We need a CNC knife cutting table for packaging and display shops that make short runs of boxes, foam inserts and textile pieces. They cut by hand today or wait weeks for a die. One machine should cut thin card and cloth as well as thick soft foam, crease board, draw marks and find the marks on printed sheets, without moving the sheet. We'd build about 40 a year. It's a mid-priced machine: not the cheapest, but nobody will pay for show.

The working area should be at least 1.5 x 2.8 m, and every tool has to reach all of it. Stock goes up to 20 mm thick and 50 kg per square metre. It must lie still while it's cut, down to pieces the size of a hand. I want 0.9 m/s across the table and cuts that repeat within half a millimetre. Customers will want other tools later, up to 5 kg each. They run two shifts, so an operator should be able to swap a worn cutting tool in five minutes.

It gets a floor space of 4.7 x 2.8 m, on floors where I'd like to stay under 2.2 tonnes. The surface has to line up with their 850 mm benches. They have 400 V three-phase and 6 bar air on an 8 mm tube. The control cabinet is a separate job and stands beside the machine, so just give it sockets to plug into. There must be a stop button in reach at each corner. How it's made and who supplies what is up to you.

**Design reasoning**

**What the brief turns into**

Four tools must each cover the whole area, so the travels exceed the area by the spacing of the tools. At 0.9 m/s the moving mass decides the drives and the stops. A blade has to cut through the sheet without reaching the table, so table and tool path must stay parallel within a few tenths of a millimetre. I size feet and lifts for 25 mm stock, so that a bowed 20 mm sheet still passes.

**The sheet lies still and the beam moves**

A moving table under a fixed beam needs twice the length of the work: 2 x 2.8 = 5.6 m, in a 4.7 m space. So a gantry travels over a fixed table. The bed is 1,700 x 3,102 mm. The tools stand 268 mm apart from first to last, and 1,700 + 268 = 1,968 mm fits the 1,970 mm between the cross-travel switches. Along the table there are 3,110 mm.

Racks and motors lie in the side runs, under sloping covers. The rails lie in a 65 mm trough between cover and table, which stays open for the saddles, so strips close their screw holes and the guide blocks have wipers. Each end of the beam stands on a welded saddle that wraps round the cover.

**A base of tube**

A 40 mm steel plate of table size weighs 1.78 x 4.02 x 0.04 x 7,850 = 2.2 t alone, so the base is welded S235 box tube. Its side beams are 127 x 203 x 6.35 mm on three legs a side, 1,603 mm apart. Half the gantry, 730 N, bends that span by about 0.01 mm; without the middle leg it would be eight times as much.

The welded frame isn't straight enough for rails. Rather than machine 3.5 m of it, I pour a 3 mm epoxy bed with a locating edge under each rail.

**Holding sheets, and holding them flat**

Clamps would stand in the tools' way, so suction holds the stock. One large chamber would leak wherever the sheet doesn't cover it. Six zones with a valve each leave 1,216 open holes instead of 7,296. At 0.25 bar a 100 x 100 mm piece is held by up to 250 N, less what leaks through the felt mat. Against 100 N of drag that takes friction of 0.4. A zone's holes have over twice the area of its 46 mm port, so waste or film has to cover the rest of the zone.

Each zone is a routed 19 mm aluminium plenum under a 4.76 mm drilled plate. Stock and own weight make about 1,070 Pa. Over the 600 mm between the inner bearers, the 13 mm left under the grooves sags about 0.14 mm. Carried only at its edges, 1,660 mm apart, it would sag over 8 mm. Hence four bearers, and eight levelling screws to each plenum.

**The beam**

The beam is 6063 box tube, 146 x 171 mm with 9.5 mm walls. I estimate the head at 39 kg, or 49 kg with two more 5 kg tools. In mid-span that gives 480 x 2,062³ / (48 x 69,000 x 2.39e7) = 0.05 mm. A steel tube of that section would add about 70 kg to a gantry of some 149 kg.

**Drives along and across**

A 25 mm steel-cord belt, at roughly 1 MN of stiffness, stretches 690 N x 3.2 m / 1 MN = 2 mm. That loses to the half millimetre, so both axes use helical racks.

- Along the table: each side has 2.4 N m x 8 / 0.0265 m, about 690 N after losses. With the head at one end, that side moves some 104 kg; at 5 m/s² it needs 520 N.
- Across: 1.3 N m through the same ratio gives 360 N; 49 kg at 5 m/s² needs 245 N.
- Speed: 3,000 / 8 rpm on a 53.05 mm pinion is 1.04 m/s.

The 50 mm behind each limit switch asks for 10.8 m/s², or 1,720 N for the loaded gantry, against 4,100 N peak. Behind that, dampers catch a runaway, even one whose motors still push at their peak:

- Along the table, with the head at one end, that side brings 56 J. Its motor adds 2,050 N x 25 mm = 51 J and its rotor up to 10 J, 117 J in all. A 70 J damper would do only with the drives cut, so each corner has one of 140 J, M25 with 25 mm of stroke. It sits in an ear of the side beam's 9.5 mm end cap, which some 6 kN bends to about 120 MPa.
- Across, 27 J, 1,080 N x 20 mm = 22 J and up to 5 J from the rotor make 54 J. One 30 J damper would be overloaded, and the 25 mm between beam and cable chain have no room for a thicker one. So each stop block holds two of 30 J, one above the other, their buttons set level with a straightedge.

Each side homes on its own switch, which squares the gantry.

**Two slides, four stations**

One slide for all tools would carry the creasing wheel and pen down with every cut. The left slide therefore has the wheel, pen and camera, and the right one has the knives. Each has a 16 x 5 ball screw and a braked servo, good for about 700 N. The right slide with a further 5 kg weighs 12.9 kg, or 127 N, and an air cylinder carries about 100 N of it.

The cap over each screw's bearings is 4.76 mm S235 plate. At the servo's peak of 2,100 N it sees 1,050 N x 9.9 mm / 79.3 mm³ = 131 MPa, against a yield of 235; 2.66 mm sheet would see about 420. Its four screws are tightened to only 0.5 N m. That presses it on with about 2,500 N, more than the peak, and bends it to 156 MPa.

Wheel and knives turn in 40 mm sockets, belt-driven 3:1 for about 0.9 N m. A drag of 100 N at half the blade's width asks for 0.3 N m.

**Why two knives**

Card and cloth want a short, fast stroke; thick foam wants a long one. The electric knife makes 1.6 mm at 18,000 a minute, and a bought air knife makes 8 mm. A small screw lift moves the air knife from 21 mm up to 39 mm down, so either clears 25 mm stock while the other cuts. It gives 90 N for a knife of about 9 N.

In the electric knife some 68 g strokes: 0.068 x 0.0008 x 1,885² = 193 N. The eccentric's web balances about half of that. Its crank bearing wears, so motor, crank, blade and foot come out as one tool: pull a plug, take out two screws and slacken a third.

**Making 40 a year**

Nothing here repays a die. Tube is sawn, sheet is laser-cut and bent, and seats are milled. Saddles are faced after welding, because welding pulls them out of true. Only the four corner housings need a form, a simple one for vacuum-formed ABS. Rails, racks, screws, servos, gearboxes, bearings, valves and the 5.5 kW blower are bought.

**Cables and air**

Cables run from the rear sockets through a chain in the left side run, up the hollow saddle and upright, and through the beam. A second chain leads to a box on the carriage, and two small ones to the slides. Air passes a dump valve first, which vents it when a stop button is pressed.

**Assembly and service**

Weld, paint and level the base; pour the rail beds and fit rails and racks. Set the plenums by gauge from the rail blocks. Lower the saddles, dowel the beam on, and raise the drives from below. The two tool units are built on a bench. Cables, covers, mat and blower come last. Covers over hand holes in beam and uprights give access to the cables.

**Check against the brief**

- Working area: met, 1,700 x 3,102 mm for all four tools, and 1,700 x 3,068 mm for the camera.
- Cutting, creasing, drawing and finding marks: each has its tool; the results on card, cloth, foam and board are to be tested.
- 20 mm stock: met; the knife's foot has 29 mm of travel and needs 28.2 mm at 25 mm.
- 50 kg per square metre: met, with about 0.2 mm of sag: 0.14 mm in the plenum, and some 0.06 mm that the stock adds in the cross members.
- 0.9 m/s: the drives reach 1.04 m/s; whether the light barriers allow 0.9 is still to be checked.
- Half a millimetre: to be tested.
- Hand-sized pieces: to be tested on the mat, for friction and leaks; any that slide need shallower passes.
- 5 kg tools: met by the drives, and along the table by the dampers even while the motors push; the pair across, with some 6 J to spare if both share evenly, isn't shown until the head is weighed and the pair tested.
- Five-minute swap: to be tested; for the air knife, which also hangs on its lift arm and hose, the steps must first be worked out.
- Floor space: 4.27 x 2.58 m without the light barriers, measured over the head's regulator and air hose at the two ends of its travel, with the dampers pressed in; the room for the barriers is still to be checked.
- Mass: 1,970 kg by estimate, blower included; to be weighed.
- 850 mm surface, supply connections and four corner stops: met, with the mat's top at 850 mm, a 400 V blower socket, an 8 mm air coupling, two cabinet sockets and a button at each corner.
- Mid-range cost: not costed; parts and hours have to be priced before release.

Weak spots remain:

- At cutting depth the right slide is only 0.85 mm above its buffers, so a thinner mat leaves almost nothing, and each new mat must be 4 mm thick too. Raising the plenums under a thinner one would let the blade reach the top plate before the slide meets its buffers.
- The crank bearing should last about 5,000 hours at full speed, an estimate still to be tested.
- Guarding is missed: the side slots are open and nothing senses a person in the gantry's way. Before release the machine needs its own light barriers, which stop gantry and head before they touch anyone and may cost speed or floor space; until they work it runs only behind a fence. Still to be worked out are the stopping time with the heaviest head, the distance that it asks for, and whether the barriers stand on the floor or ride on the gantry. The floor space leaves them about 215 mm at each end and 110 mm at each side. The model has no light barriers yet.

design.py (build123d, millimetres) builds the pieces and their assembly, and ends with product, the parts list, where each made piece names the folder of its shop programs. Its other words: bodies: what moves as one, the first standing still; joins: how the copies of a body hold; joints: a tree, each at 0 in the pose drawn; stops: copies that meet at the end of a range; loops: pins that close a linkage; couples: gears, screws, belts and cables; springs: their two ends; cables: drawn only; order: each copy with the way it comes from, and how far; show: about six seconds of the product at work; carries: the load of its use; yearly: how many are made in a year; spec: the ratings, loads, sizes and flows of such a product; drives: what moves each axis; tools: tool points with their payload. Part 1 of 6:

FILE: design.py
"""Flatbed CNC knife cutter: welded base, zoned vacuum table, rack-driven gantry, head with two tool slides.

x runs across the table, y along it from the apron, z up. The machine's X axis is y here, and its Y axis is x.
"""
import itertools
from collections import defaultdict, namedtuple
from contextlib import contextmanager
from functools import cache
from math import acos, cos, pi, radians, sin, sqrt, tan

from build123d import *


X, Y, Z = Vector(1, 0, 0), Vector(0, 1, 0), Vector(0, 0, 1)
ORIGIN = (0, 0, 0)
CUT = Mode.SUBTRACT


def pm(half, about=0):
    return (about - half, about + half)


def span(size, about=0):
    return pm(size / 2, about)


def row(count, pitch, about=0):
    return tuple(about + (k - (count - 1) / 2) * pitch for k in range(count))


def grid(*values):
    """Every point that the given x, y and z values make."""
    return list(itertools.product(*(v if isinstance(v, tuple) else (v,) for v in values)))


def square(circle):
    """Coordinates of four holes at 45 degrees on a bolt circle."""
    return span(circle / sqrt(2))


Section = namedtuple("Section", "w h wall", defaults=[0])
Size = namedtuple("Size", "x y z")
Ring = namedtuple("Ring", "bore d width")
Guide = namedtuple("Guide", "w h screw sink height block_w block_l across along block_screw thread")
Servo = namedtuple("Servo", "flange length pilot pilot_h circle screw ear shaft shaft_l")
Gearbox = namedtuple("Gearbox", "d length pilot circle screw shaft shaft_l key")
Chain = namedtuple("Chain", "w h wall radius pitch fixed_run moving_run screws")
Clamp = namedtuple("Clamp", "screw offset seat")
AirCylinder = namedtuple("AirCylinder", "d length nose nose_l rod rod_out rod_thread stroke")
Damper = namedtuple("Damper", "d length stroke button nut nut_h")

# ---- Fasteners and stock
PITCH = {3: 0.5, 4: 0.7, 5: 0.8, 6: 1, 8: 1.25, 20: 2.5}
CLEARANCE = {3: 3.4, 4: 4.5, 5: 5.5, 6: 6.6, 8: 9}
COUNTERBORE = {3: 6.5, 4: 8, 5: 9.5, 6: 11, 8: 14}
CAP_HEAD = {3: (5.5, 2.5), 4: (7, 3), 5: (8.5, 4), 6: (10, 5), 8: (13, 6)}  # ISO 4762: head, key
BUTTON_HEAD = {3: (5.7, 2), 4: (7.6, 2.5), 5: (9.5, 3), 6: (10.5, 4), 8: (14, 5)}  # ISO 7380: head, key
SUNK_HEAD = {4: 8.96, 5: 11.2}  # ISO 10642
WASHER_5, WASHER_8 = Ring(5.3, 10, 1), Ring(8.4, 16, 1.6)  # ISO 7089
DOG_SCREW_L, DOG_POINT, DOG_POINT_L = 6, 2.5, 2  # ISO 4028 M4
CLINCH, CLINCH_HOLE, CLINCH_SHANK = Ring(4, 7.9, 2), 5.4, 0.9  # self-clinching nut M4, for every thread in sheet
LEAD_IN = 0.5
PLAY, PRESS, DOWEL_FIT = 0.05, 0.03, 0.02
BEARING_FIT, LIGHT_FIT = 0.02, 0.01  # N7 housings; k5 shafts and M7 housings under the thin and the miniature bearings
CLAMP_GAP = 0.4  # outer rings stand this far out of their seat, so that the cap bears on them
SHEET, STOUT, PLATE, HEAVY_PLATE, MID_PLATE, THICK_PLATE = 1.9, 2.66, 4.76, 7.94, 9.53, 12.7
SKIM = 0.5  # what facing takes off a seat

# ---- Table
TABLE_W, TABLE_L, TABLE_Z = 1780, 4020, 850
MID_Y = TABLE_L / 2
BED_W, BED_FRONT, ZONES, ZONE_L = 1700, 192, 6, 517  # six vacuum zones, which every tool covers between the limit switches
BED_L = ZONES * ZONE_L
BED_Y = BED_FRONT + BED_L / 2
ZONE_YS = row(ZONES, ZONE_L, BED_Y)
MAT_T, TOP_T, PLENUM_T, ZONE_GAP = 4, PLATE, 19.05, 1
BED_Z = TABLE_Z - MAT_T - TOP_T - PLENUM_T
SUCTION_D, SUCTION_PITCH, SUCTION_COLUMNS, SUCTION_ROWS = 2, 25, 64, 19
GROOVE = Size(30, 470, 6)
GROOVE_XS = row(SUCTION_COLUMNS // 2, 2 * SUCTION_PITCH)
GROOVE_R, CHANNEL_W = 8, 60
CORD_INSET, CORD_W, CORD_GROOVE, CORD_DEPTH, CORD_R = 8, 4, 4.8, 2.7, 15  # sponge cord, squeezed by a third
TAIL, TAIL_L, TAIL_SEAT = Section(50.8, 50.8, 2.4), 60, 8  # takes 2 inch hose
HOSE_D, HOSE_LAP, CLIP_W = 58, 35, 12
BEARER, BEARER_INSET = Section(76.2, 101.6, 4.76), 30
EDGE_BEARER_X, INNER_BEARER_X, BED_EDGE_SCREW_X = (TABLE_W - BEARER.w) / 2, 300, 830
BED_SCREW_XS, BED_SCREW_YS = pm(BED_EDGE_SCREW_X) + pm(INNER_BEARER_X), pm(175)
JACK = Ring(5.5, 12, 18)  # hollow levelling screw M12 x 1, eight to a plenum
RIM, LEDGER = Section(38.1, 31.75, 3.175), Section(38.1, 28.575)
BEARER_TOP = TABLE_Z - STOUT - LEDGER.h
LEDGER_Y = BEARER_INSET + LEDGER.w / 2
FRONT_DECK, REAR_DECK, SEAM = 68, 258, 2  # the aprons' tops
DECK_LEDGER_Y = REAR_DECK - LEDGER.w / 2
RIM_YS = (FRONT_DECK + SEAM, TABLE_L - REAR_DECK - SEAM)
FRONT_LAND, REAR_LAND = (RIM_YS[0], BED_FRONT - SEAM), (BED_FRONT + BED_L + SEAM, RIM_YS[1])  # plain plates, flush with the mat
LAND_SCREW, LAND_SPACER = 25, Section(15.875, 15.875, 3.175)

# ---- Base
FRAME_X = 1027  # outer face of legs and side beams
LEG, LEG_FRONT, LEG_Z = Section(139.7, 139.7, 4.76), 250, 40
LEG_X = FRAME_X - LEG.w / 2
LEG_COVER, LEG_PITCH, COVER_SPACER = Size(82, 465, 442), 1440, 85
BASE_Y = LEG_FRONT + LEG_COVER.y / 2 + LEG_PITCH
BASE_HALF = BASE_Y - LEG_FRONT
LEG_Y = BASE_HALF - LEG.h / 2
INNER_W = 2 * (FRAME_X - LEG.w)
SIDE_BEAM, SIDE_BEAM_TOP = Section(127, 203.2, 6.35), 740
SIDE_BEAM_L = TABLE_L - 2 * (LEG_FRONT + MID_PLATE)
SIDE_BEAM_X, SIDE_BEAM_Z = FRAME_X - SIDE_BEAM.w / 2, SIDE_BEAM_TOP - SIDE_BEAM.h / 2
LEG_FOOT = LEG_Z + THICK_PLATE
LEG_L = SIDE_BEAM_TOP - SIDE_BEAM.h - LEG_FOOT
FOOT_D, FOOT_PAD, FOOT_H, FOOT_STUD = 90, 16, 24, 20
END_MEMBER, END_MEMBER_Z = Section(76.2, 152.4, 6.35), 508
CROSS, SIDE_TIE = BEARER, Section(76.2, 127, 4.76)
CROSS_Z = BEARER_TOP - BEARER.h - CROSS.h / 2
CROSS_YS = (295, *row(ZONES, ZONE_L, BED_Y + ZONE_L / 2), TABLE_L - 295)
TIE_Z, TIE_SCREW_Y = 196, 208
TIE_L = LEG_Y - LEG.h
LIGHT, PANEL_RAIL_Z, RAIL_SCREW_Y = Section(50.8, 50.8, 4.76), 460, LEG_Y - LEG_PITCH
CROSS_TIE, CROSS_TIE_YS = Section(76.2, 76.2, 4.76), (CROSS_YS[1], 3145)
CROSS_TIE_L = 2 * (FRAME_X - SIDE_TIE.w)
EARTH_LUG, EARTH_X, ZONE_BOARD_X = Ring(6.4, 12, 1.6), 760, 450  # on the end members

# ---- Vacuum plant
MANIFOLD, MANIFOLD_L, MANIFOLD_Y = CROSS_TIE, 3170, 1975
STUB_Y = MANIFOLD_Y + MANIFOLD_L / 2 + PLATE
MANIFOLD_Z = TIE_Z + (CROSS_TIE.h + MANIFOLD.h) / 2
VALVE_Z = MANIFOLD_Z + MANIFOLD.h / 2
PORT_D = TAIL.w - 2 * TAIL.wall
VALVE_FLANGE, VALVE_SCREWS, VALVE_H, DISC_Z, DISC_SHAFT = Size(62, 96, 8), (pm(22), pm(38)), 130, 55, 8
VALVE_DRIVE = Size(66, 50, 60)
BLOWER_Y, BLOWER_PORT_Y, BLOWER_PORT_Z, BLOWER_INLET_X, HOSE_BEND = 3830, -75, 54, 170, 90  # the blower stands in the open, behind the base
BLOWER_X, BLOWER_RING, BLOWER_FEET, BLOWER_BOX_X = 345, (675, 805), ((375, 645), pm(150)), 525
FILTER_D, FILTER_FLANGE, FILTER_SCREW_YS = 130, Size(10, 170, 76), pm(76)
BLOWER_D, BLOWER_AXIS_Z, BLOWER_MOTOR_D, BLOWER_SOLE, BLOWER_BOX = 440, 235, 220, 5, Size(120, 130, 55)
BLOWER_BOX_TOP = BLOWER_AXIS_Z + BLOWER_MOTOR_D / 2 + BLOWER_BOX.z
MOUNT_D, MOUNT_H = 40, 25
INLET_Y, INLET_Z = BLOWER_Y + BLOWER_PORT_Y, MOUNT_H + BLOWER_PORT_Z

# ---- Apron and lower panels
APRON_TOP = TABLE_Z
APRON_KNEE, APRON_LOW, APRON_BEVEL = 718, 584, 25
APRON_SCREW_XS = pm(860) + row(3, 400)  # countersunk, so that sheets slide over them
BUTTON_D, BUTTON_PITCH, BUTTON_X = 16, 36, 564
BUTTONS = [(384, 785), *((BUTTON_X - k * BUTTON_PITCH, 807) for k in range(4)), *((BUTTON_X - k * BUTTON_PITCH, 763) for k in range(3))]
KEYPAD, KEYPAD_X, KEYPAD_Z = Size(124, 72, 8), 650, 783
KEYPAD_SCREWS, KEYPAD_LEAD = (pm(52), pm(26)), -35
STRUT, STRUT_X, STRUT_Z, STRUT_LEAN, STRUT_BOLTS = Section(38.1, 38.1), 662, 452, 21, (35, 115)
STRUT_L = (BEARER_TOP - STRUT_Z) / cos(radians(STRUT_LEAN))
STRUT_Y = LEDGER_Y + STRUT_L * sin(radians(STRUT_LEAN))
BRACKET_H, BRACKET_FLANGE, BRACKET_BOLT_X, BRACKET_BOLT_ZS = 125, 42, -27, (15, 95)
END_PANEL_H, END_PANEL_Z, END_PANEL_BACK, PANEL_FLANGE = 354, 227, 25, 35
END_SCREW_Y, END_SCREW_ZS = 20, pm(120)
END_PANEL_W = INNER_W - 2 * WASHER_5.width  # washers take up the play between the welded legs
SIDE_PANEL_L, SIDE_PANEL_Z, SIDE_SCREW_YS = 1005, 62, pm(494)
SOCKET_XS, SOCKET, SOCKET_SCREWS, AIR_INLET_X = (770, 690), Size(36, 86, 28), (pm(16), pm(51.5)), 540  # size 16B
DUMP_VALVE, DUMP_SCREW_XS, DUMP_PORT_Z = Size(50, 70, 90), pm(33), 28  # on the rear cross tie

# ---- Side runs and corner housings
RUN_X, RUN_END, RUN_Z = 1146, 20, 484
RUN_L = MID_Y + RUN_END - 2  # two lengths a side, as laser and brake end at 3000
RUN_YS = span(RUN_L + 1)
RUN_SCREW_YS = row(4, 450)
TRAY_BACK, TRAY_LIP, TRAY_SCREW_YS, TRAY_SCREW_Z = 92, 72, row(5, 350), 562
TRAY_WINDOW, TRAY_WINDOW_Y, TRAY_WINDOW_Z = Size(92, 28, 0), 940, 511
TRAY_W, WINDOW_Y = RUN_X - STOUT - FRAME_X, MID_Y + RUN_YS[1] - TRAY_WINDOW_Y
SIDE_COVER_ZS, SIDE_COVER_SCREW_Z = (507, 684), 532
COVER_LOW, COVER_KNEE, COVER_IN, COVER_SLOPE = 717, 765, 955, 9
RIB_XS, RIB_SCREW_X = (990, 1135), 1018
HOUSING, HOUSING_X, HOUSING_Z = Size(262, 368, 105), 1024, 674
HOUSING_R, HOUSING_EDGE, HOUSING_WALL = 45, 10, 3
DRAFT = 3  # lets the housing off its forming tool
RECESS, RECESS_R, RECESS_EDGE, STOP_D, STOP_OUT = Size(120, 42, 60), 16, 7, 22, 72
HOUSING_SCREW_XS, HOUSING_SCREW_OUT, BACK_FLANGE, CHEEK = pm(85), 18, Size(210, 0, 28), 90
STOP_GASKET, SOFT_WASHER, SQUEEZE = Ring(STOP_D + 0.2, 30, 1.5), Ring(4.2, 8, 1.5), 0.2  # under the stop button and the screw heads
OUTRIGGER_L, BACK_LEAD_HOLE, GROMMET_D = LEG_FRONT + RUN_END, (-85, 70), 16

# ---- Bought guides, drives and bearings: catalogue sizes
GUIDE_25 = Guide(23, 22, 6, 9, 36, 48, 84, 35, 35, 6, 8)
GUIDE_20 = Guide(20, 17.5, 5, 8.5, 30, 44, 77.5, 32, 36, 5, 6)
GUIDE_15 = Guide(15, 15, 4, 5.3, 28, 34, 74.6, 26, 34, 4, 5)  # the long block
RAIL_PITCH, RAIL_STRIP = 60, Section(15, 0.3)
SERVO_750 = Servo(80, 96, 70, 3, 90, 6, 8, 19, 35)
SERVO_400 = Servo(60, 90, 50, 3, 70, 5, 7, 14, 30)
SERVO_200 = Servo(60, 143, 50, 3, 70, 5, 7, 14, 30)
SERVO_100 = Servo(40, 68, 30, 2.5, 46, 4, 5, 8, 25)
PLUG = Size(12, 12, 20)
X_GEARBOX, Y_GEARBOX = Gearbox(80, 86, 60, 70, 6, 20, 39, 6), Gearbox(60, 70, 40, 52, 5, 14, 40, 5)
GEAR_RATIO, GEAR_PILOT, GEAR_SPLIT, HUB_D, ANGLE_INPUT = 8, 3, 40, 28, 85
HUB_COLLAR, HUB_CLAMP, HUB_CLAMP_Z, SLIT = Ring(0, 44, 14), Clamp(4, 15, 6), 12, 1
RACK_W, RACK_LINE, RACK_HOLE, RACK_PITCH, RACK_SINK = 24, 22, 8, 125, 7  # module 2; racks and pinions end at their pitch lines
PINION_D = 53.05  # 25 helical teeth
PINION_SEAT, PINION_HUB, PINION_RECESS, END_WASHER_T, SHAFT_THREAD = 4, 10, 6.5, 2.5, 16  # the pinion is drawn against the shaft's shoulder
BEARING_6809, BEARING_7001, BEARING_6903, BEARING_6705 = Ring(45, 58, 7), Ring(12, 28, 8), Ring(17, 30, 7), Ring(25, 32, 4)
BEARING_609, BEARING_625, BEARING_624, BEARING_724 = Ring(9, 24, 7), Ring(5, 16, 5), Ring(4, 13, 5), Ring(4, 13, 5)
X_DAMPER, Y_DAMPER, DAMPER_BUTTON = Damper(25, 100, 25, 18, 32, 8), Damper(14, 80, 20, 12, 17, 6), 5
STOP_BLOCK, STOP_SCREWS = Size(38.1, 63.5, 22.225), (pm(10), (-22, 7))  # a row of screws under the two dampers, and one between them
SWITCH, SWITCH_SCREWS, OVERRUN, SWITCH_GAP = Size(28, 16, 10), pm(9), 50, 2  # a quick stop from full speed takes 30 of the overrun

# ---- X axis
GANTRY_Y, X_TRAVEL = 792, 3110 + 2 * OVERRUN
RAIL_PAD, RACK_PAD = Section(50.8, 9.525), Section(76.2, 12.7)
RAIL_EDGE = 3  # the frame is too long to mill, so each rail lies on a bed of epoxy, poured under a master straightedge
PAD_L, RAIL_PAD_X, RACK_PAD_X = 3500, 928, 1023
PAD_TOP = SIDE_BEAM_TOP + RACK_PAD.h
X_RAIL_X, X_RAIL_L, X_RACK_L, X_BLOCK_YS = 925, 3500, 3300, pm(75)  # the blocks stay on the rails with the dampers pressed in
DRIVE_X = 1092
X_RACK_X = DRIVE_X - PINION_D / 2 - RACK_LINE
SADDLE_L, SADDLE_TOP, SADDLE_KNEE, SADDLE_CREST, SHELL_R = 230, 822, 790, 1090, 12
SADDLE_Z = PAD_TOP + GUIDE_25.height
SADDLE_GAP, SADDLE_SINK, FOOT_BAR, SOLE_BAR, SOLE_H = 6, 10, Section(50.8, 34.925), Section(28.575, 19.05), 18
SADDLE_IN, SADDLE_OUT = COVER_IN - SADDLE_GAP - FOOT_BAR.w, RUN_X + SADDLE_GAP + SOLE_BAR.w
SADDLE_LEG_X, SHELL_L = SADDLE_OUT - SOLE_BAR.w / 2, SADDLE_L - 2 * MID_PLATE
DRIVE_Z, DRIVE_IN, DRIVE_SCREW_YS, DRIVE_DOWEL_YS = 701, 1030, row(3, 49, -35), pm(65, -35)
DRIVE_TOP = DRIVE_Z + THICK_PLATE
PINION_GUARD, PINION_GUARD_BACK, PINION_GUARD_SCREWS, PINION_ROOM = Size(67, 78, 25.4), 45, (38, pm(20)), 60
FOOT_END_SCREW, SOLE_END_SCREW = SADDLE_END_SCREWS = [(X_RAIL_X, 806), (SADDLE_LEG_X + 9, 723)]
WIPER_T, END_RECESS = 2, 6
CABLE_WAY_Y, CABLE_WAY, CABLE_WAY_IN = 72, Size(13, 64, 0), 1048
X_STOP_Y, X_DAMPER_X, DAMPER_EAR = X_TRAVEL / 2 + SADDLE_L / 2, 1043, 38
X_STOP_Z = DRIVE_Z + THICK_PLATE / 2
X_SWITCH_Y, X_SWITCH_Z = X_STOP_Y - OVERRUN, DRIVE_Z - SWITCH_GAP - SWITCH.y / 2

# ---- Gantry and Y axis
UPRIGHT, UPRIGHT_X = Section(101.6, 139.7, 6.35), 1031
UPRIGHT_BOLTS, UPRIGHT_DOWEL_YS, UPRIGHT_WINDOW, DOWEL_SLOT = (pm(30), pm(45)), pm(48), Size(40, 66, 0), 2
UPRIGHT_PLATE, UPRIGHT_SCREW_YS = THICK_PLATE - SKIM, pm(54)
BEAM, BEAM_LOW = Size(2460, 146.05, 171.45), 972
BEAM_WALL, BEAM_R, RAIL_SEAT = 9.525, 3, 72
BEAM_Z, BEAM_FRONT, BEAM_REAR, SHOULDER = BEAM_LOW + BEAM.z / 2, GANTRY_Y - RAIL_SEAT, GANTRY_Y + BEAM.y / 2, BEAM.y / 2 - RAIL_SEAT
BEAM_END_SCREWS = grid((BEAM_WALL - BEAM.y) / 2, (-10, 35)) + grid((BEAM.y - BEAM_WALL) / 2, pm(76))
BEAM_WINDOW, BEAM_WINDOW_X, BEAM_WINDOW_Z, ACCESS_D = Size(56, 0, 24), -30, 999, 14
UPRIGHT_L = BEAM_LOW + SKIM - UPRIGHT_PLATE - SADDLE_TOP
BEAM_COVER, BEAM_COVER_Z, BEAM_SCREW_XS = Size(BEAM.x - 4, SHEET, 60), 1072, row(8, 270)
SCREW_SLOT = 2  # long sheets on the beam have slots for their screws
HAND_HOLE, HAND_HOLE_XS, HAND_HOLE_R = Size(100, 0, 46), row(3, UPRIGHT_X), 15
UPRIGHT_COVER, UPRIGHT_HAND_HOLE = Size(SHEET, 122, UPRIGHT_L + 3), Size(0, 60, 70)
UPRIGHT_COVER_Z, UPRIGHT_SCREW_ZS = UPRIGHT_L + UPRIGHT_PLATE - 1 - UPRIGHT_COVER.z, (20, UPRIGHT_L + UPRIGHT_PLATE / 2)
BEAM_EARTH_XS, BEAM_EARTH_Z, BRIDGE_EARTH = (-53, 15), 1060, (85, 928)
HEAD_X, Y_TRAVEL = -432, 1970 + 2 * OVERRUN
Y_RAIL_L, Y_RAIL_ZS, Y_RACK_Z, Y_BLOCK_XS = 2440, (990, 1122), 1016, pm(120)
Y_PINION_Z = Y_RACK_Z + RACK_LINE + PINION_D / 2
CARRIAGE, CARRIAGE_Z, CARRIAGE_SINK = Size(340, 15, 182), 965, 6
CARRIAGE_Y = BEAM_FRONT - GUIDE_20.height - CARRIAGE.y  # its front face
BRIDGE, BRIDGE_SCREW_XS = Size(330, 268, MID_PLATE), row(4, 100)
BRIDGE_Z = CARRIAGE_Z + CARRIAGE.z
BRIDGE_TOP = BRIDGE_Z + BRIDGE.z
DOG, DOG_SCREW_XS, Y_STOP_Z, Y_DAMPER_ZS = Size(80, 15.875, 44.45), pm(25), 1113, pm(14, 1120)
DOG_Y = BEAM_REAR + 2 + DOG.y / 2
Y_STOP_X = Y_TRAVEL / 2 + DOG.x / 2
STOP_BLOCK_X = Y_STOP_X + DAMPER_BUTTON + Y_DAMPER.stroke + Y_DAMPER.length / 3
Y_SWITCH_X, Y_SWITCH_Z = Y_STOP_X - OVERRUN, BRIDGE_Z - DOG.z - SWITCH_GAP - SWITCH.y / 2

# ---- Cable chains, head box and boards
X_CHAIN = Chain(90, 24, 5, 75, 50, 1445, 220, 10)  # 38 links, for the travel and both dampers' strokes
Y_CHAIN = Chain(50, 35, 5, 90, 50, 748, 319, 10)  # 27 links, likewise
Z_CHAIN = Chain(28, 18, 2.5, 48, 20, 106, 42, 7)  # its arch sinks by half the stroke, and would meet the motor mount's wing only 182 mm down
TONGUE, TONGUE_T = 24, 3  # fixing lug at each end of a chain
X_CHAIN_X, X_CHAIN_END, X_BRACKET_W = 1089, 142, 60
X_CHAIN_Z = RUN_Z + STOUT + X_CHAIN.h / 2 + X_CHAIN.radius
X_CHAIN_TOP = X_CHAIN_Z + X_CHAIN.radius + X_CHAIN.h / 2
X_BEND_Y = GANTRY_Y - X_CHAIN_END - X_CHAIN.moving_run
X_ANCHOR_Y = X_BEND_Y + X_CHAIN.fixed_run + TONGUE / 2
CABLE_CLAMP, CABLE_CLAMP_Y = Size(X_CHAIN.w, 16, X_CHAIN.h - 2), X_ANCHOR_Y + 45
Y_CHAIN_Y, Y_CHAIN_END = 915, -85
BRIDGE_NOTCH_Y, BRIDGE_R = Y_CHAIN_Y - Y_CHAIN.w / 2 - 5, 5  # the chain's bend drops through this notch at the left end of the travel
Y_CHAIN_Z = BRIDGE_TOP + Y_CHAIN.h / 2 - Y_CHAIN.radius
Y_BEND_X = HEAD_X + Y_CHAIN_END - Y_CHAIN.moving_run
Y_ANCHOR_X = Y_BEND_X + Y_CHAIN.fixed_run + TONGUE / 2
CHAIN_TRAY, CHAIN_TRAY_BACK = Size(1160, 80, 36), 70  # a length on each side of the beam's window
CHAIN_TRAY_XS = span(BEAM.x - 4 - CHAIN_TRAY.x)
CHAIN_TRAY_Z = Y_CHAIN_Z - Y_CHAIN.radius - Y_CHAIN.h / 2 - SHEET
CHAIN_TRAY_SCREW_XS, CHAIN_TRAY_SCREW_Z = row(4, 360), 1033
BOX, BOX_Y = Size(300, 150, 102), 775
BOX_FOOT, BOX_LIP, BOX_SCREW_YS, BOX_FOOT_SCREW, BOX_LIP_SCREW = 36, 19, pm(55), 28, 12
BOX_SLOT, BOX_NOTCH, BOX_NOTCH_X = Size(230, 32, 0), Size(64, 0, 34), 38
REGULATOR_Y, REGULATOR_Z, REGULATOR_SCREWS, REGULATOR_PORT = 25, 49, (pm(17), pm(27)), 24
GAUGE_D, GAUGE_Y, GAUGE_Z = 35, -43, 71
TERMINALS, TERMINALS_Y, TERMINAL_SCREW_XS = Size(190, 36, 40), 730, pm(103)
BOARD, BOARD_SCREWS, BOARD_SPACER, HEAD_BOARD = Size(100, 70, 1.6), (pm(45), pm(30)), 10, (-55, 800)
ISLAND, ISLAND_AT, ISLAND_SCREW_YS = Size(36, 50, 45), (88, 795), pm(31)

# ---- Z units
UNIT_XS, Z_UP, Z_DOWN = span(196), 5, 209
Z_BUFFER, BUFFER_STUD, STOP_POSTS = Ring(3, 8, 5), 6, (55, 70)  # posts under the lower buffers keep the camera off the mat, and the blade off the table
LOWER_BUFFERS, UPPER_BUFFERS = (pm(19), 652), (pm(25), 608.5)
Z_BASE, Z_BASE_Z, Z_CHANNEL, Z_FLOOR = Size(120, 35, 305), 970, 54, 12
Z_BASE_TOP = Z_BASE_Z + Z_BASE.z
Z_BASE_SCREW_XS, Z_BASE_SCREW_ZS, Z_DOWEL_ZS, SINK_6 = pm(14), (1051, 1077), (1022, 1092), 6.5
Z_RAIL_XS, Z_RAIL_L, Z_RAIL_Z = pm(43), 300, 1122
Z_BLOCK_Z = 1223
SLIDE, SLIDE_SINK = Size(124, 15, 167), 7
SLIDE_Z = Z_BASE_TOP - Z_BUFFER.width - Z_UP - SLIDE.z
SLIDE_BACK = CARRIAGE_Y - Z_BASE.y - GUIDE_15.height
SLIDE_Y = SLIDE_BACK - SLIDE.y  # its front face
SCREW_Y, SCREW_D, SCREW_LEAD, SCREW_L, SCREW_END, SCREW_END_L = 636, 16, 5, 269, 10, 42
BEARING_BLOCK, BEARING_BLOCK_Z, BEARING_BLOCK_SCREW_XS = Size(50, 49, 22), 1230, pm(8)
CAP_SCREWS, CAP_BORE = (pm(18), pm(15)), 23
BLOCK_SEAT = 2 * BEARING_7001.width - CLAMP_GAP
JOURNAL_Z = BEARING_BLOCK_Z + BEARING_BLOCK.z - BLOCK_SEAT
BALL_NUT, NUT_FLANGE, NUT_CIRCLE = Ring(16.1, 28, 42), Size(48, 40, 10), 38  # DIN 69051
NUT_HOUSING, NUT_HOUSING_Z = Size(50, 47, 26), Z_BASE_Z + Z_BUFFER.width + Z_DOWN
NUT_SCREW_XS, NUT_SCREW_Z = pm(18), NUT_HOUSING_Z + 6.5
COUPLING, COUPLING_Z, COUPLING_CLAMP, COUPLING_CLAMP_ZS = Ring(10, 30, 32), 1264, Clamp(3, 10, 4), (5, 27)
MOTOR_MOUNT, MOUNT_BORE = Size(116, 71, 35), 36
MOUNT_WING = 14  # beside the motor the mount is cut down to this, under the path of the chain's arch
MOUNT_TOP = Z_BASE_TOP + MOTOR_MOUNT.z
HOME_X, HOME_Y, HOME_L, HOME_LEAD = NUT_HOUSING.x / 2 + 1, 650, 45, 15  # it sees the nut housing's side from this far under the upper stop
HOME_Z = NUT_HOUSING_Z + NUT_HOUSING.z + Z_UP - HOME_LEAD
Z_ARCH_X, Z_ARCH_Z = -46, 1380
Z_BRACKET_Z, Z_BRACKET_Y, Z_BRACKET_SCREW_ZS = 1195, 572, (1215, 1255)
BALANCER, BALANCER_X, BALANCER_Y, BALANCER_Z = AirCylinder(19, 285, 16, 18, 6, 45, 16, 225), -98, 583, 1256  # ISO 6432
BALANCER_PLATE_ZS, BALANCER_SCREW_YS, BALANCER_FLANGE = (1246, 1261), (646, 669), 20
BALANCER_SCREW_Z = sum(BALANCER_PLATE_ZS) / 2
GUARD_XS, GUARD_Y, GUARD_ZS, GUARD_FACET, GUARD_APRON_Z = (-116, 8), 551, (1247, 1366), 18, 1194
GUARD_SCREW_XS, GUARD_SCREW_Z, GUARD_TAB = (26, 42), 1255, 28
LUG, LUG_Z, LUG_SCREW_ZS = Size(-GUARD_XS[0] - SHEET - STOUT - SLIDE.x / 2, 19.05, 25.4), 1198, (6, 19)

# ---- Tool holders and C axes
STATION_X, BELT_CENTRES = 36, 48.7
TOOL_HOUSING, TOOL_HOUSING_Z, TOOL_NOSE = Size(142, 106, 52), 1130, 35
TOOL_Y = SLIDE_Y - TOOL_HOUSING.y + TOOL_NOSE
TOOL_FLANGE, TOOL_SCREW_XS, TOOL_SCREW_Z, TOOL_DOWEL_XS = 12, pm(50) + pm(22), 1110, pm(36)
BELT_POCKET, SHOULDER_D, SEAT_DEPTH, RETAINER_SCREWS = Size(92, 64, 25), 54, 25, (row(3, 64), pm(28))
SPACER_L = SEAT_DEPTH - 2 * BEARING_6809.width
PRELOAD = 0.14  # the inner spacer is this much shorter, ground to suit its pair of bearings for 100 N back to back
LID_T, LID_BACK, LID_SCREWS, LID_HOLE = 6.35, 26.5, (pm(66), (-28, 22)), 42
BELT_TAKE_UP, MOTOR_PLATE_SCREW_Y = 1.5, 38  # either way
MOTOR_PLATE_END, MOTOR_PLATE_BACK, LID_WING, LID_WING_R = 7, TOOL_HOUSING.y - TOOL_NOSE - BELT_TAKE_UP, 8, 7
POCKET_BOSS, BOSS_SCREW_Y = Section(18, 7), 62  # on the belt pocket's rear wall, for the motor plate's inner screw
LID_DOWELS = (pm(58.5), -31)
LID_Z = TOOL_HOUSING_Z + TOOL_HOUSING.z
LID_TOP = LID_Z + LID_T
SOCKET_D, COLLAR_D, COLLAR_L, SLEEVE_L, DRIVE_PIN = 40, 49, 30, 50, 4  # 40 H7 tool socket
SOCKET_Z = TOOL_HOUSING_Z - COLLAR_L
SHANK_D, SHANK_L, SHANK_LEAD, SHANK_LEAD_ANGLE, SHANK_LAND, SHANK_RELIEF = SOCKET_D - 0.04, 70, 4, 15, 1.5, Ring(0, 38.4, 6)
DRIVE_PIN_Z, DRIVE_PIN_R, BAYONET_XS, BAYONET_TURN = 6.5, 14, (4.5, 11), 20
LOCK_Z, LOCK_R = COLLAR_L / 2, SOCKET_D / 2 + 0.3 - DOG_POINT_L  # where the socket's dog screw ends
BELT_PITCH, BELT_W, BELT_T, BELT_LINE, SLEEVE_TEETH, MOTOR_TEETH = 3, 6, 1.2, 0.38, 60, 20  # HTD 3M
TOOTH_W, TOOTH_DEPTH = 1.9, 1.3
PULLEY_Z, PULLEY_L, PULLEY_HUB, PULLEY_HUB_L, PULLEY_SCREW_Z, FLAT = 27, 16, 53, 7, 4, 0.5
BELT_Z = TOOL_HOUSING_Z + PULLEY_Z + (PULLEY_HUB_L + PULLEY_L - BELT_W) / 2
RING_NUT, SPANNER_SLOT = Ring(45, 50, 5), Section(5, 1.5)  # M45 x 1
FLAG_D, FLAG_KEY, FLAG_Z = 61, Section(4, 1), PULLEY_Z + PULLEY_L  # half a disc, keyed to the sleeve
INDEX_R, INDEX_L, INDEX_GAP = 28.5, 24, 0.8
RING_NUT_Z = FLAG_Z + SHEET
INDEX_Z = TOOL_HOUSING_Z + RING_NUT_Z + INDEX_GAP

# ---- Electric oscillating knife: an exchangeable tool, which drops into its socket from above and is held by two screws
CASE, CASE_COVER_T, GRIP = Size(48, 48, 44), 4, Ring(0, 34, 52)
CASE_SCREWS, GRIP_SINK = [(v, v) for v in pm(19.5)], 29
CRANK_Z, THROW, ROD_L = 20, 0.8, 35
CAVITY_D, CAVITY_BACK, ROD_SLOT, ROD_SLOT_BACK = 31, -13, 13, -6
COVER_SPIGOT, CASE_COVER_SCREWS = 8, (pm(13.5), pm(13.5, CRANK_Z))
KNIFE_MOTOR, KNIFE_DRIVER_H = Ring(5, 36, 60), 19
KNIFE_PILOT, KNIFE_SCREW_ZS, KNIFE_SHAFT_L, KNIFE_SOCKET, KNIFE_SOCKET_AT = Ring(0, 16, 10), pm(12), 45, Ring(0, 10, 6), 48
WEB, WEB_FLAT, WEB_STEP = Ring(5, 27, 7), 6, Ring(0, 12, 0.5)  # the eccentric's web balances what turns and half of what strokes
WEB_X = (BEARING_609.width + WEB.width) / 2 + WEB_STEP.width
CRANK_PIN_D = round(BEARING_609.bore + LIGHT_FIT / 2, 3)  # ground to k5
GUIDE_BUSH, PIN_BUSH, ROD_BUSH = Ring(18, 22, 40), Ring(5.03, 8, 6), Ring(6, 10, 10)
BIG_END, SMALL_END, ROD_SHANK, ROD_BLEND, PILOT_PLAY = 28, 12, 6, 9, 0.04
WRIST_PIN, WRIST_Z = 5, CRANK_Z - THROW - ROD_L
GUIDE_TUBE, TUBE_FLANGE, TUBE_SHOULDER, TUBE_SEAT = Ring(19, 24.8, 52), Ring(0, 44, 5.5), Ring(0, 27, 1.5), 1.5
TUBE_SCREW_YS, TUBE_SCREW_SINK = pm(19), 13
BARREL, BARREL_SEAT, BARREL_RELIEF = Ring(25.2, SHANK_D, 95), 16, 29.5  # it turns with the sleeve, round the guide tube
BARREL_TOP = LID_TOP + TUBE_SEAT - TUBE_FLANGE.width - TUBE_SHOULDER.width
BARREL_Z = BARREL_TOP - BARREL.width
KEYWAY_END = SOCKET_Z + LOCK_Z + 3 - BARREL_Z
PISTON, PISTON_Z, SWIVEL_Z, PISTON_SLOT = Ring(10, 17.95, 44), -54, 8, Section(BEARING_609.width + 0.4, 13)
SWIVEL_RING, SWIVEL_NOSE, SWIVEL_FLATS = Ring(10, 14, 11), Ring(10, 12.5, 2), 12  # M14 x 1
ROD_GUIDE = Ring(8, 26, 62)
GUIDE_HEAD, KEY_SLOT, UPPER_BUSH_Z, SKIRT_L = Ring(0, 22, 25), 7, 6, 15
BLADE_ROD_D, BLADE_ROD_L, KEY_PIN, KEY_PIN_Z = 5.96, 125, 3, BARREL_Z + 20.5
BLADE_ROD_Z = LID_TOP + PISTON_Z + SWIVEL_Z - BLADE_ROD_L
BLADE, BLADE_GRIP = Size(1, 5.9, 45), 13
BLADE_COLLAR, COLLAR_NECK, COLLAR_PIN, COLLAR_PIN_Z = Ring(6, 12, 8), Ring(6, 8, 20), 2, 16
BLADE_TIP = BLADE_ROD_Z + BLADE_GRIP - BLADE.z  # at rest it hides in the foot
CUT_DEPTH = MAT_T / 2 + THROW  # the tip's whole stroke lies in the mat
PRESSER, PRESSER_BEAD, PRESSER_Z = Ring(14, 30, 71), Ring(0, 35, 10), 987
PRESSER_TRAVEL, PRESSER_FLOOR, SOLE_SEAT = 29, 3, 26
SOLE, SOLE_T = Ring(8, 30, 8), 2
FOOT_SCREW_Z, FOOT_SCREW_R = PRESSER_Z + PRESSER.width - PRESSER_BEAD.width / 2, ROD_GUIDE.d / 2 + 0.3 - DOG_POINT_L
SPRING_ROOM, SPRING_ZS = 21.6, (PRESSER_Z + PRESSER_FLOOR, BARREL_Z - ROD_GUIDE.width + SKIRT_L)
SPRING_WIRE, SPRING_D, SPRING_COILS, SPRING_FREE = 1.3, 21, 9, 66  # 6 N at rest, 18 N on 25 mm stock

# ---- Pneumatic knife and its lift
AIR_BARREL_Z, AIR_KNIFE_TOP, AIR_SHOE, AIR_SHOE_Z, AIR_STROKE = 1088, 1261, Ring(28, 32, 10), 993, 8
AIR_NOSE, AIR_BEAD, AIR_BEAD_Z = Ring(24, 32, 97), Ring(0, 38, 10), 1049
AIR_SOLE, AIR_NOSE_TRAVEL, AIR_STEM_Z = Ring(10, 0, 3), 28, 1046
PLUNGER, AIR_MOTOR_STUD, AIR_NECK_STEP, AIR_PORT = Size(9, 12, 50), Ring(0, 30, 10), 20, Ring(0, 10, 8)
LIFT_DOWN, LIFT_UP, LIFT_Y, LIFT_LEAD = 39, 21, 49, 2  # either knife clears 25 mm stock while the other cuts
STEPPER, STEPPER_SCREWS, LIFT_SCREW = Size(35, 35, 30), (pm(13), pm(13)), Ring(0, 8, 80)  # NEMA 14 and Tr 8 x 2
LIFT_NUT, LIFT_FLANGE, LIFT_NUT_CIRCLE = Ring(8.1, 10, 9), Ring(8.1, 22, 3.5), 16
LIFT_ARM, LIFT_ARM_Z, LIFT_LIP = Size(40, 82, MID_PLATE), AIR_KNIFE_TOP + 1, 26
LIFT_TOP = LIFT_ARM_Z + LIFT_ARM.z
UNION, UNION_FLANGE, UNION_SCREWS, UNION_PORT = Ring(10, 18, 14), Size(38, 38, 3.5), (pm(15), pm(15)), (18, 9)

# ---- Creasing wheel, pen and camera
FORK_BODY, FORK_BODY_L, FORK_D, FORK_L, FORK_GAP, FORK_DEPTH = 48, 58, 30, 92, 12.2, 28
WHEEL_D, WHEEL_W, WHEEL_RIB, WHEEL_RIB_H, SHIM = 36, 10, 2, 3, Ring(4.1, 6.5, 1)
WHEEL_Z = 1016.5
PEN_BARREL_L, PEN_HOLDER, PEN_HOLDER_Z, PEN_Z, PEN_GRIP = 45, Ring(10, 15.875, 80), 1045, 1008, 25
PEN_CYLINDER = AirCylinder(27, 112, 22, 20, 8, 44, 20, 25)  # ISO 6432
NOZZLE_WAY, NOZZLE_REACH, NOZZLE_Z = (-Y).rotate(Axis.Z, 30), 24, 1092  # blows the dust from the pen's path
CAMERA, CAMERA_Z, CAMERA_SCREW_XS = Size(56, 25, 30), 1025, pm(18)
CAMERA_STEM, CAMERA_STEM_SCREW_ZS = 20, (1106, 1121)

# ---- Cables and hoses
TRUNK, SERVO_CABLE, AIR_MAIN, LEAD, FINE_LEAD, SENSOR_LEAD, AIR_LINE, BLOWER_CABLE = 10, 8, 8, 5, 4, 3, 6, 11  # diameters
Y_BUNDLE = (TRUNK, TRUNK, TRUNK, AIR_MAIN)  # motor, encoder and control trunk; air
BEAM_BUNDLE = (SERVO_CABLE, SERVO_CABLE, *Y_BUNDLE, FINE_LEAD)  # with the right X servo's pair and the earth wire
X_BUNDLE = (SERVO_CABLE, SERVO_CABLE, *BEAM_BUNDLE)  # and the left X servo's pair
LANE, BEND = 1.05, 3.05  # width of a cable's lane and its bend radius, in diameters
TRUNK_Z, (UNDER_TRUNKS, OVER_TRUNKS) = 2 * Y_CHAIN_Z - BEAM_WINDOW_Z, pm(Y_CHAIN.radius + 5, Y_CHAIN_Z)
TERMINAL_TOP, (NEAR_ROW, FAR_ROW) = BRIDGE_TOP + TERMINALS.z, pm(8, TERMINALS_Y)
Y_SERVO_PINS, Z_SERVO_PINS, HOME_PINS = pm(PLUG.y / 2 + 1), tuple(pm(PLUG.y / 2 + 1, x) for x in pm(75)), pm(91)
SLIDE_PINS = (row(5, 7, -59), row(5, 6, UNIT_XS[1] + Z_ARCH_X))  # one for each lane of a Z chain
PEN_HOSE_X, BALANCER_HOSE_XS, KNIFE_HOSE_X = SLIDE_PINS[0][1], (UNIT_XS[1] + BALANCER_X, UNIT_XS[1] + BALANCER_X + BALANCER.d / 2 + 10), 105
HOOD_LEADS = [(Y_SERVO_PINS, NEAR_ROW, AIR_LINE), (sum(SLIDE_PINS, ()), NEAR_ROW, FINE_LEAD), (KNIFE_HOSE_X, TERMINALS_Y, AIR_LINE),
              (sum(Z_SERVO_PINS, ()), FAR_ROW, AIR_LINE), (HOME_PINS, FAR_ROW, SENSOR_LEAD), (BALANCER_HOSE_XS, FAR_ROW, FINE_LEAD)]


# ======================================================================== sketches and features

def plane(origin=ORIGIN, up=Z, right=None):
    """A work plane that looks along up."""
    if right is None:
        right = Y if abs(up.X) > 0.01 else X
    return Plane(origin, x_dir=right, z_dir=up)


def at(origin=ORIGIN, up=Z, right=None):
    return plane(origin, up, right).location


def outline(*corners):
    """A polygon sketch; a third number rounds that corner."""
    with BuildSketch() as sketch:
        Polygon(*(c[:2] for c in corners), align=None)
        for u, v, radius in (c for c in corners if len(c) > 2):
            fillet(sketch.vertices().sort_by_distance((u, v, 0))[0], radius)
    return sketch.sketch


def folded(t, *corners, radius=None):
    """Section of a bent sheet that lies to the left of the line through corners; the inside radius is t, unless it is given."""
    line, inside = [Vector(c) for c in corners], radius or t
    normals = [Z.cross(b - a).normalized() for a, b in zip(line, line[1:])]
    near, far = [], []
    for point, before, after in zip(line, normals[:1] + normals, normals + normals[-1:]):
        other = point + (before + after) * (t / (1 + before.dot(after)))
        turn = before.cross(after).Z
        radii = [(), ()] if abs(turn) < 1e-9 else [(inside + t,), (inside,)] if turn > 0 else [(inside,), (inside + t,)]
        near.append((point.X, point.Y, *radii[0]))
        far.append((other.X, other.Y, *radii[1]))
    return outline(*near, *reversed(far))


def pad(sketch, along, limits, mode=Mode.ADD):
    """Extrudes a sketch between limits. It is drawn in (y, z) for X, in (x, z) for Y and in (x, y) for Z."""
    base = Plane.YZ if along == X else Plane.XZ if along == Y else Plane.XY
    extrude(Pos(along * limits[0]) * (base * sketch), limits[1] - limits[0], dir=along, mode=mode)


def prism(x, y, z, r=0, along=Z, mode=Mode.ADD):
    """A rectangular boss or pocket between limits, its corners rounded about along."""
    u, v, w = (y, z, x) if along == X else (x, z, y) if along == Y else (x, y, z)
    with BuildSketch() as sketch:
        with Locations((sum(u) / 2, sum(v) / 2)):
            Rectangle(abs(u[1] - u[0]), abs(v[1] - v[0]))
        if r:
            fillet(sketch.vertices(), r)
    pad(sketch.sketch, along, w, mode)


def slot(start, end, width):
    with BuildSketch() as sketch:
        SlotCenterPoint((Vector(start) + Vector(end)) / 2, end, width)
    return sketch.sketch


def bar(section, along, limits):
    """A length of flat bar, or of box tube with corners of two walls' radius."""
    w, h, wall = section
    with BuildSketch() as sketch:
        if wall:
            RectangleRounded(w, h, 2 * wall)
            RectangleRounded(w - 2 * wall, h - 2 * wall, wall, mode=CUT)
        else:
            Rectangle(w, h)
    pad(sketch.sketch, along, limits)


def boss(points, way, d, length, mode=Mode.ADD):
    with Locations(*(at(p, way) for p in points)):
        Cylinder(d / 2, length, align=(Align.CENTER, Align.CENTER, Align.MIN), mode=mode)


def drill(points, way, d, depth):
    boss(points, way, d, depth, CUT)


def countersink(points, way, d, hole):
    with Locations(*(at(p, way) for p in points)):
        Cone(d / 2, hole / 2, (d - hole) / 2, align=(Align.CENTER, Align.CENTER, Align.MIN), mode=CUT)


def seat(points, way, d, depth, lead=LEAD_IN):
    """A bore that fits something, with its lead-in."""
    drill(points, way, d, depth)
    countersink(points, way, d + 2 * lead, d)


def tap(points, way, size, depth):
    """A blind thread, drilled three pitches deeper."""
    drill(points, way, size, depth)
    drill(points, way, round(size - PITCH[size], 1), depth + 3 * PITCH[size])


def screw_hole(points, way, size, depth, sink=0):
    drill(points, way, CLEARANCE[size], depth)
    if sink:
        drill(points, way, COUNTERBORE[size], sink)


def sunk_hole(points, way, size, depth):
    drill(points, way, CLEARANCE[size], depth)
    countersink(points, way, SUNK_HEAD[size], CLEARANCE[size])


def turn(*corners, mode=Mode.ADD):
    """Revolves a half section, given as (diameter, z), about the z axis."""
    revolve(Plane.XZ * outline(*((d / 2, *rest) for d, *rest in corners)), Axis.Z, mode=mode)


def shaft(start, *steps, lead=LEAD_IN):
    """A stepped round body from z = start; each step is (diameter, z where it ends). Both ends are chamfered."""
    corners, z = [], start
    for d, end in steps:
        corners += [(d, z), (d, end)]
        z = end
    if lead:
        first, last = steps[0][0], steps[-1][0]
        corners = [(first - 2 * lead, start), (first, start + lead), *corners[1:-1], (last, z - lead), (last - 2 * lead, z)]
    turn((0, start), *corners, (0, z))


def hexagon(across, limits, mode=Mode.ADD):
    with BuildSketch() as sketch:
        RegularPolygon(across / 2, 6, major_radius=False)
    pad(sketch.sketch, Z, limits, mode)


def rail_holes(length, about=0):
    return row(int((length - 30) // RAIL_PITCH) + 1, RAIL_PITCH, about)


def rack_holes(length):
    return row(int((length - 40) // RACK_PITCH) + 1, RACK_PITCH)


def spread(centres, offsets):
    return tuple(c + o for c in centres for o in offsets)


def less(values, datum):
    return tuple(v - datum for v in values)


def lanes(bundle, about, way=1):
    """Middles of cables that lie side by side."""
    edges = list(itertools.accumulate(bundle, initial=0))
    return [about + way * LANE * (a + b - edges[-1]) / 2 for a, b in zip(edges, edges[1:])]


def cover_top(x):
    """Height of the sloping rail cover."""
    return COVER_KNEE + (RUN_X - x) * tan(radians(COVER_SLOPE))


def pulley_d(teeth):
    return round(teeth * BELT_PITCH / pi - 2 * BELT_LINE, 2)


def tooth_gaps(teeth):
    with BuildSketch() as sketch:
        with PolarLocations(pulley_d(teeth) / 2, teeth):
            SlotOverall(2 * TOOTH_DEPTH, TOOTH_W)
    return sketch.sketch


# ======================================================================== welded frame

def make_side_beam():
    face, wall = SIDE_BEAM.w / 2, SIDE_BEAM.wall
    with BuildPart() as beam:
        bar(SIDE_BEAM, Y, span(SIDE_BEAM_L))
        drill(grid(face, spread(RUN_YS, TRAY_SCREW_YS), TRAY_SCREW_Z - SIDE_BEAM_Z), -X, 5, wall)
        drill(grid(face, spread(pm(X_SWITCH_Y), SWITCH_SCREWS), X_SWITCH_Z - SIDE_BEAM_Z), -X, 3, wall)
    return beam.part


def make_beam_cap():
    """Closes the side beam; its ear carries an X damper."""
    (inner, outer), (low, high), r = span(SIDE_BEAM.w), span(SIDE_BEAM.h), 2 * SIDE_BEAM.wall
    x, z = X_DAMPER_X - SIDE_BEAM_X, X_STOP_Z - SIDE_BEAM_Z
    tip, under = x + DAMPER_EAR / 2, z - DAMPER_EAR / 2
    with BuildPart() as cap:
        pad(outline((inner, low, r), (outer, low, r), (outer, under, 5), (tip, under, r), (tip, high, r), (inner, high, r)), Z, span(MID_PLATE))
        drill([(0, HOUSING_Z - SIDE_BEAM_Z, -MID_PLATE / 2)], Z, 10, MID_PLATE)  # weld vent
        drill([(x, z, -MID_PLATE / 2)], Z, X_DAMPER.d, MID_PLATE)  # M25 x 1.5
    return cap.part

def make_leg():
    face = LEG.w / 2
    with BuildPart() as leg:
        bar(LEG, Z, (0, LEG_L))
        drill(grid(face, pm(TIE_SCREW_Y - RAIL_SCREW_Y), TIE_Z - LEG_FOOT) + [(face, 0, PANEL_RAIL_Z - LEG_FOOT)], -X, 5, LEG.wall)
        drill(grid(-face, pm(face - END_PANEL_BACK - END_SCREW_Y), less(END_SCREW_ZS, LEG_FOOT - END_PANEL_Z)), X, 5, LEG.wall)
    return leg.part


def make_foot_plate():
    with BuildPart() as plate:
        prism(span(LEG.w), span(LEG.h), (0, THICK_PLATE), 2 * LEG.wall)
        drill([ORIGIN], Z, FOOT_STUD, THICK_PLATE)
    return plate.part


def make_end_member():
    face, wall = END_MEMBER.w / 2, END_MEMBER.wall
    with BuildPart() as member:
        bar(END_MEMBER, X, span(INNER_W))
        drill(grid(pm(STRUT_X, BRACKET_BOLT_X - STRUT.w / 2), -face, less(BRACKET_BOLT_ZS, END_MEMBER_Z - STRUT_Z)), Y, 6, wall)
        drill(grid(less(BOARD_SCREWS[0], -ZONE_BOARD_X), face, BOARD_SCREWS[1]), -Y, 3, wall)
        drill([(EARTH_X, face, 0)], -Y, 6, wall)
    return member.part


def make_cross_member():
    with BuildPart() as member:
        bar(CROSS, X, pm(FRAME_X - SIDE_BEAM.w))
    return member.part


def leg_tie(section, cover_screw):
    """A tube from the middle leg (at -y) to an end leg, tapped for the leg covers and the side panel."""
    with BuildPart() as tie:
        bar(section, Y, span(TIE_L))
        drill(grid(section.w / 2, less((cover_screw, LEG_PITCH - cover_screw), LEG_Y / 2), 0), -X, 5, section.wall)
        drill(grid(section.w / 2, less(SIDE_SCREW_YS, (LEG_Y - LEG_PITCH) / 2), 0), -X, 5, section.wall)
    return tie.part


def make_side_tie():
    return leg_tie(SIDE_TIE, TIE_SCREW_Y)


def make_panel_rail():
    return leg_tie(LIGHT, RAIL_SCREW_Y)


def make_cross_tie():
    with BuildPart() as tie:
        bar(CROSS_TIE, X, span(CROSS_TIE_L))
        drill(grid(less(DUMP_SCREW_XS, AIR_INLET_X), 0, CROSS_TIE.h / 2), -Z, 5, CROSS_TIE.wall)
    return tie.part


def make_outrigger():
    with BuildPart() as tube:
        bar(LIGHT, Z, (0, OUTRIGGER_L))
        drill([(0, -LIGHT.h / 2, OUTRIGGER_L / 2)], Y, 6.6, LIGHT.wall)  # weld vent
    return tube.part


DRAFT_SLOPE = tan(radians(DRAFT))
STOP_SEAT = (0, HOUSING.y / 2 - RECESS.y + (HOUSING.z - STOP_OUT) * DRAFT_SLOPE, STOP_OUT)


def housing_side(side):
    """The way that a corner housing's top (1) or underside (-1) faces."""
    return Vector(0, side, DRAFT_SLOPE).normalized()


def housing_screws(side):
    return grid(HOUSING_SCREW_XS, side * (HOUSING.y / 2 - HOUSING_SCREW_OUT * DRAFT_SLOPE), HOUSING_SCREW_OUT)


def make_housing_back():
    edge, top = HOUSING.x / 2 - HOUSING_WALL - 1, HOUSING.y / 2 - HOUSING_WALL
    lip = top - BACK_FLANGE.z * DRAFT_SLOPE
    with BuildPart() as back:
        pad(folded(STOUT, (-lip, BACK_FLANGE.z), (-top, 0), (top, 0), (lip, BACK_FLANGE.z)), X, span(BACK_FLANGE.x))
        pad(folded(STOUT, (edge, STOUT), (-edge, STOUT), (-edge, -CHEEK)), Y, pm(top - 3 * STOUT))
        for side in pm(1):
            drill(housing_screws(side), -housing_side(side), CLINCH_HOLE, HOUSING_WALL + 2 * STOUT)
        drill(grid(BACK_LEAD_HOLE[0], pm(BACK_LEAD_HOLE[1]), 0), Z, GROMMET_D, STOUT)
    return back.part


def make_rail_pad():
    with BuildPart() as flat:
        bar(RAIL_PAD, Y, span(PAD_L))
        drill(grid(X_RAIL_X - RAIL_PAD_X, rail_holes(X_RAIL_L), RAIL_PAD.h / 2), -Z, GUIDE_25.screw, RAIL_PAD.h)
    return flat.part


def make_rack_pad():
    with BuildPart() as flat:
        bar(RACK_PAD, Y, span(PAD_L))
        drill(grid(X_RACK_X + RACK_HOLE - RACK_PAD_X, rack_holes(X_RACK_L), RACK_PAD.h / 2), -Z, 6, RACK_PAD.h)
    return flat.part


COVER_NORMAL = Vector(sin(radians(COVER_SLOPE)), 0, cos(radians(COVER_SLOPE)))
RIB_H = cover_top(RIB_SCREW_X) - STOUT / COVER_NORMAL.Z - PAD_TOP


def make_cover_rib():
    """Carries the rail cover across its width, for whoever leans on it."""
    (inner, outer), fall = less(RIB_XS, RIB_SCREW_X), tan(radians(COVER_SLOPE))
    with BuildPart() as rib:
        pad(outline((inner, 0), (outer, 0), (outer, RIB_H - outer * fall), (inner, RIB_H - inner * fall)), Y, span(THICK_PLATE))
        tap([(0, 0, RIB_H)], -COVER_NORMAL, 4, 9)
    return rib.part


def land_screw_ys(land):
    return (land[0] + LAND_SCREW, land[1] - LAND_SCREW)


def bearer(screw_x):
    ys = spread(ZONE_YS, BED_SCREW_YS) + land_screw_ys(FRONT_LAND) + land_screw_ys(REAR_LAND)
    with BuildPart() as tube:
        bar(BEARER, Y, pm(MID_Y - BEARER_INSET))
        drill(grid(screw_x, less(ys, MID_Y), BEARER.h / 2), -Z, 5, BEARER.wall)
    return tube.part


def make_edge_bearer():
    return bearer(pm(EDGE_BEARER_X - BED_EDGE_SCREW_X))


def make_inner_bearer():
    return bearer(0)


def make_table_rim():
    with BuildPart() as rim:
        bar(RIM, Y, less(RIM_YS, MID_Y))
    return rim.part


def make_ledger():
    with BuildPart() as flat:
        bar(LEDGER, X, span(TABLE_W))
        tap(grid(APRON_SCREW_XS, 0, LEDGER.h / 2), -Z, 4, 10)
    return flat.part


STRUT_WAY = Vector(0, -sin(radians(STRUT_LEAN)), cos(radians(STRUT_LEAN)))


def make_apron_strut():
    level = Vector(0, -STRUT_WAY.Y, STRUT_WAY.Z)
    with BuildPart() as strut:
        bar(STRUT, Z, (-STRUT.h, STRUT_L + STRUT.h))
        split(bisect_by=plane(ORIGIN, level), keep=Keep.TOP)
        split(bisect_by=plane((0, 0, STRUT_L), level), keep=Keep.BOTTOM)
        tap(grid(-STRUT.w / 2, 0, STRUT_BOLTS), X, 6, 10)
    return strut.part


def make_strut_bracket():
    back, lean = LEG_FRONT - STRUT_Y, tan(radians(STRUT_LEAN))
    toe = -STRUT.h / 2
    nose = toe - BRACKET_H * lean
    with BuildPart() as bracket:
        pad(folded(STOUT, (0, nose), (0, back), (-BRACKET_FLANGE, back)), Z, (0, BRACKET_H))
        pad(outline((nose, 0), (toe, 0), (nose, BRACKET_H)), X, (-STOUT, 0), CUT)
        screw_hole([STRUT_WAY * s for s in STRUT_BOLTS], -X, 6, STOUT)
        screw_hole(grid(BRACKET_BOLT_X, back, BRACKET_BOLT_ZS), -Y, 6, STOUT)
    return bracket.part


# ======================================================================== vacuum table

def make_manifold():
    top, ports = MANIFOLD.h / 2, less(ZONE_YS, MANIFOLD_Y)
    with BuildPart() as tube:
        bar(MANIFOLD, Y, span(MANIFOLD_L))
        drill(grid(0, ports, top), -Z, PORT_D, MANIFOLD.wall)
        drill(grid(VALVE_SCREWS[0], spread(ports, VALVE_SCREWS[1]), top), -Z, 5, MANIFOLD.wall)
    return tube.part


def make_manifold_cap():
    with BuildPart() as cap:
        prism(span(MANIFOLD.w), span(MANIFOLD.h), (0, PLATE), 2 * MANIFOLD.wall)
    return cap.part


def make_outlet_cap():
    blank = make_manifold_cap()
    with BuildPart() as cap:
        add(blank)
        drill([ORIGIN], Z, PORT_D, PLATE)
    return cap.part


def make_hose_tail():
    with BuildPart() as tube:
        boss([ORIGIN], Z, TAIL.w, TAIL_L)
        drill([ORIGIN], Z, PORT_D, TAIL_L)
    return tube.part


def cord_line(width):
    length, breadth = BED_W - 2 * CORD_INSET, ZONE_L - 2 * CORD_INSET
    with BuildSketch() as sketch:
        RectangleRounded(length + width, breadth + width, CORD_R + width / 2)
        RectangleRounded(length - width, breadth - width, CORD_R - width / 2, mode=CUT)
    return sketch.sketch


def make_plenum():
    with BuildPart() as plenum:
        prism(span(BED_W), span(ZONE_L - ZONE_GAP), (0, PLENUM_T))
        with BuildSketch(Plane.XY.offset(PLENUM_T)):
            with Locations(*grid(GROOVE_XS, 0)):
                RectangleRounded(GROOVE.x, GROOVE.y, GROOVE_R)
            Rectangle(2 * GROOVE_XS[-1], CHANNEL_W)
        extrude(amount=-GROOVE.z, mode=CUT)
        pad(cord_line(CORD_GROOVE), Z, (PLENUM_T - CORD_DEPTH, PLENUM_T), CUT)
        drill([ORIGIN], Z, TAIL.w + 0.2, PLENUM_T)
        drill(grid(BED_SCREW_XS, BED_SCREW_YS, 0), Z, JACK.d, PLENUM_T)
    return plenum.part


def make_top_plate():
    with BuildPart() as plate:
        with BuildSketch(mode=Mode.PRIVATE) as blank:
            Rectangle(BED_W, ZONE_L - ZONE_GAP)
        holes = grid(row(SUCTION_COLUMNS, SUCTION_PITCH), row(SUCTION_ROWS, SUCTION_PITCH), 0)
        extrude(Face(blank.wire(), [Wire.make_circle(SUCTION_D / 2, Plane(p)) for p in holes]), TOP_T, dir=Z)
        sunk_hole(grid(BED_SCREW_XS, BED_SCREW_YS, TOP_T), -Z, 5, TOP_T)
    return plate.part


def land_plate(land):
    with BuildPart() as plate:
        prism(span(BED_W), less(land, land[0]), (-HEAVY_PLATE, 0), 2)
        sunk_hole(grid(BED_SCREW_XS, less(land_screw_ys(land), land[0]), 0), -Z, 5, HEAVY_PLATE)
    return plate.part


def make_front_land():
    return land_plate(FRONT_LAND)


def make_rear_land():
    return land_plate(REAR_LAND)


def make_land_spacer():
    length = TABLE_Z - HEAVY_PLATE - BEARER_TOP
    with BuildPart() as tube:
        boss([ORIGIN], Z, LAND_SPACER.w, length)
        drill([ORIGIN], Z, LAND_SPACER.w - 2 * LAND_SPACER.wall, length)
    return tube.part
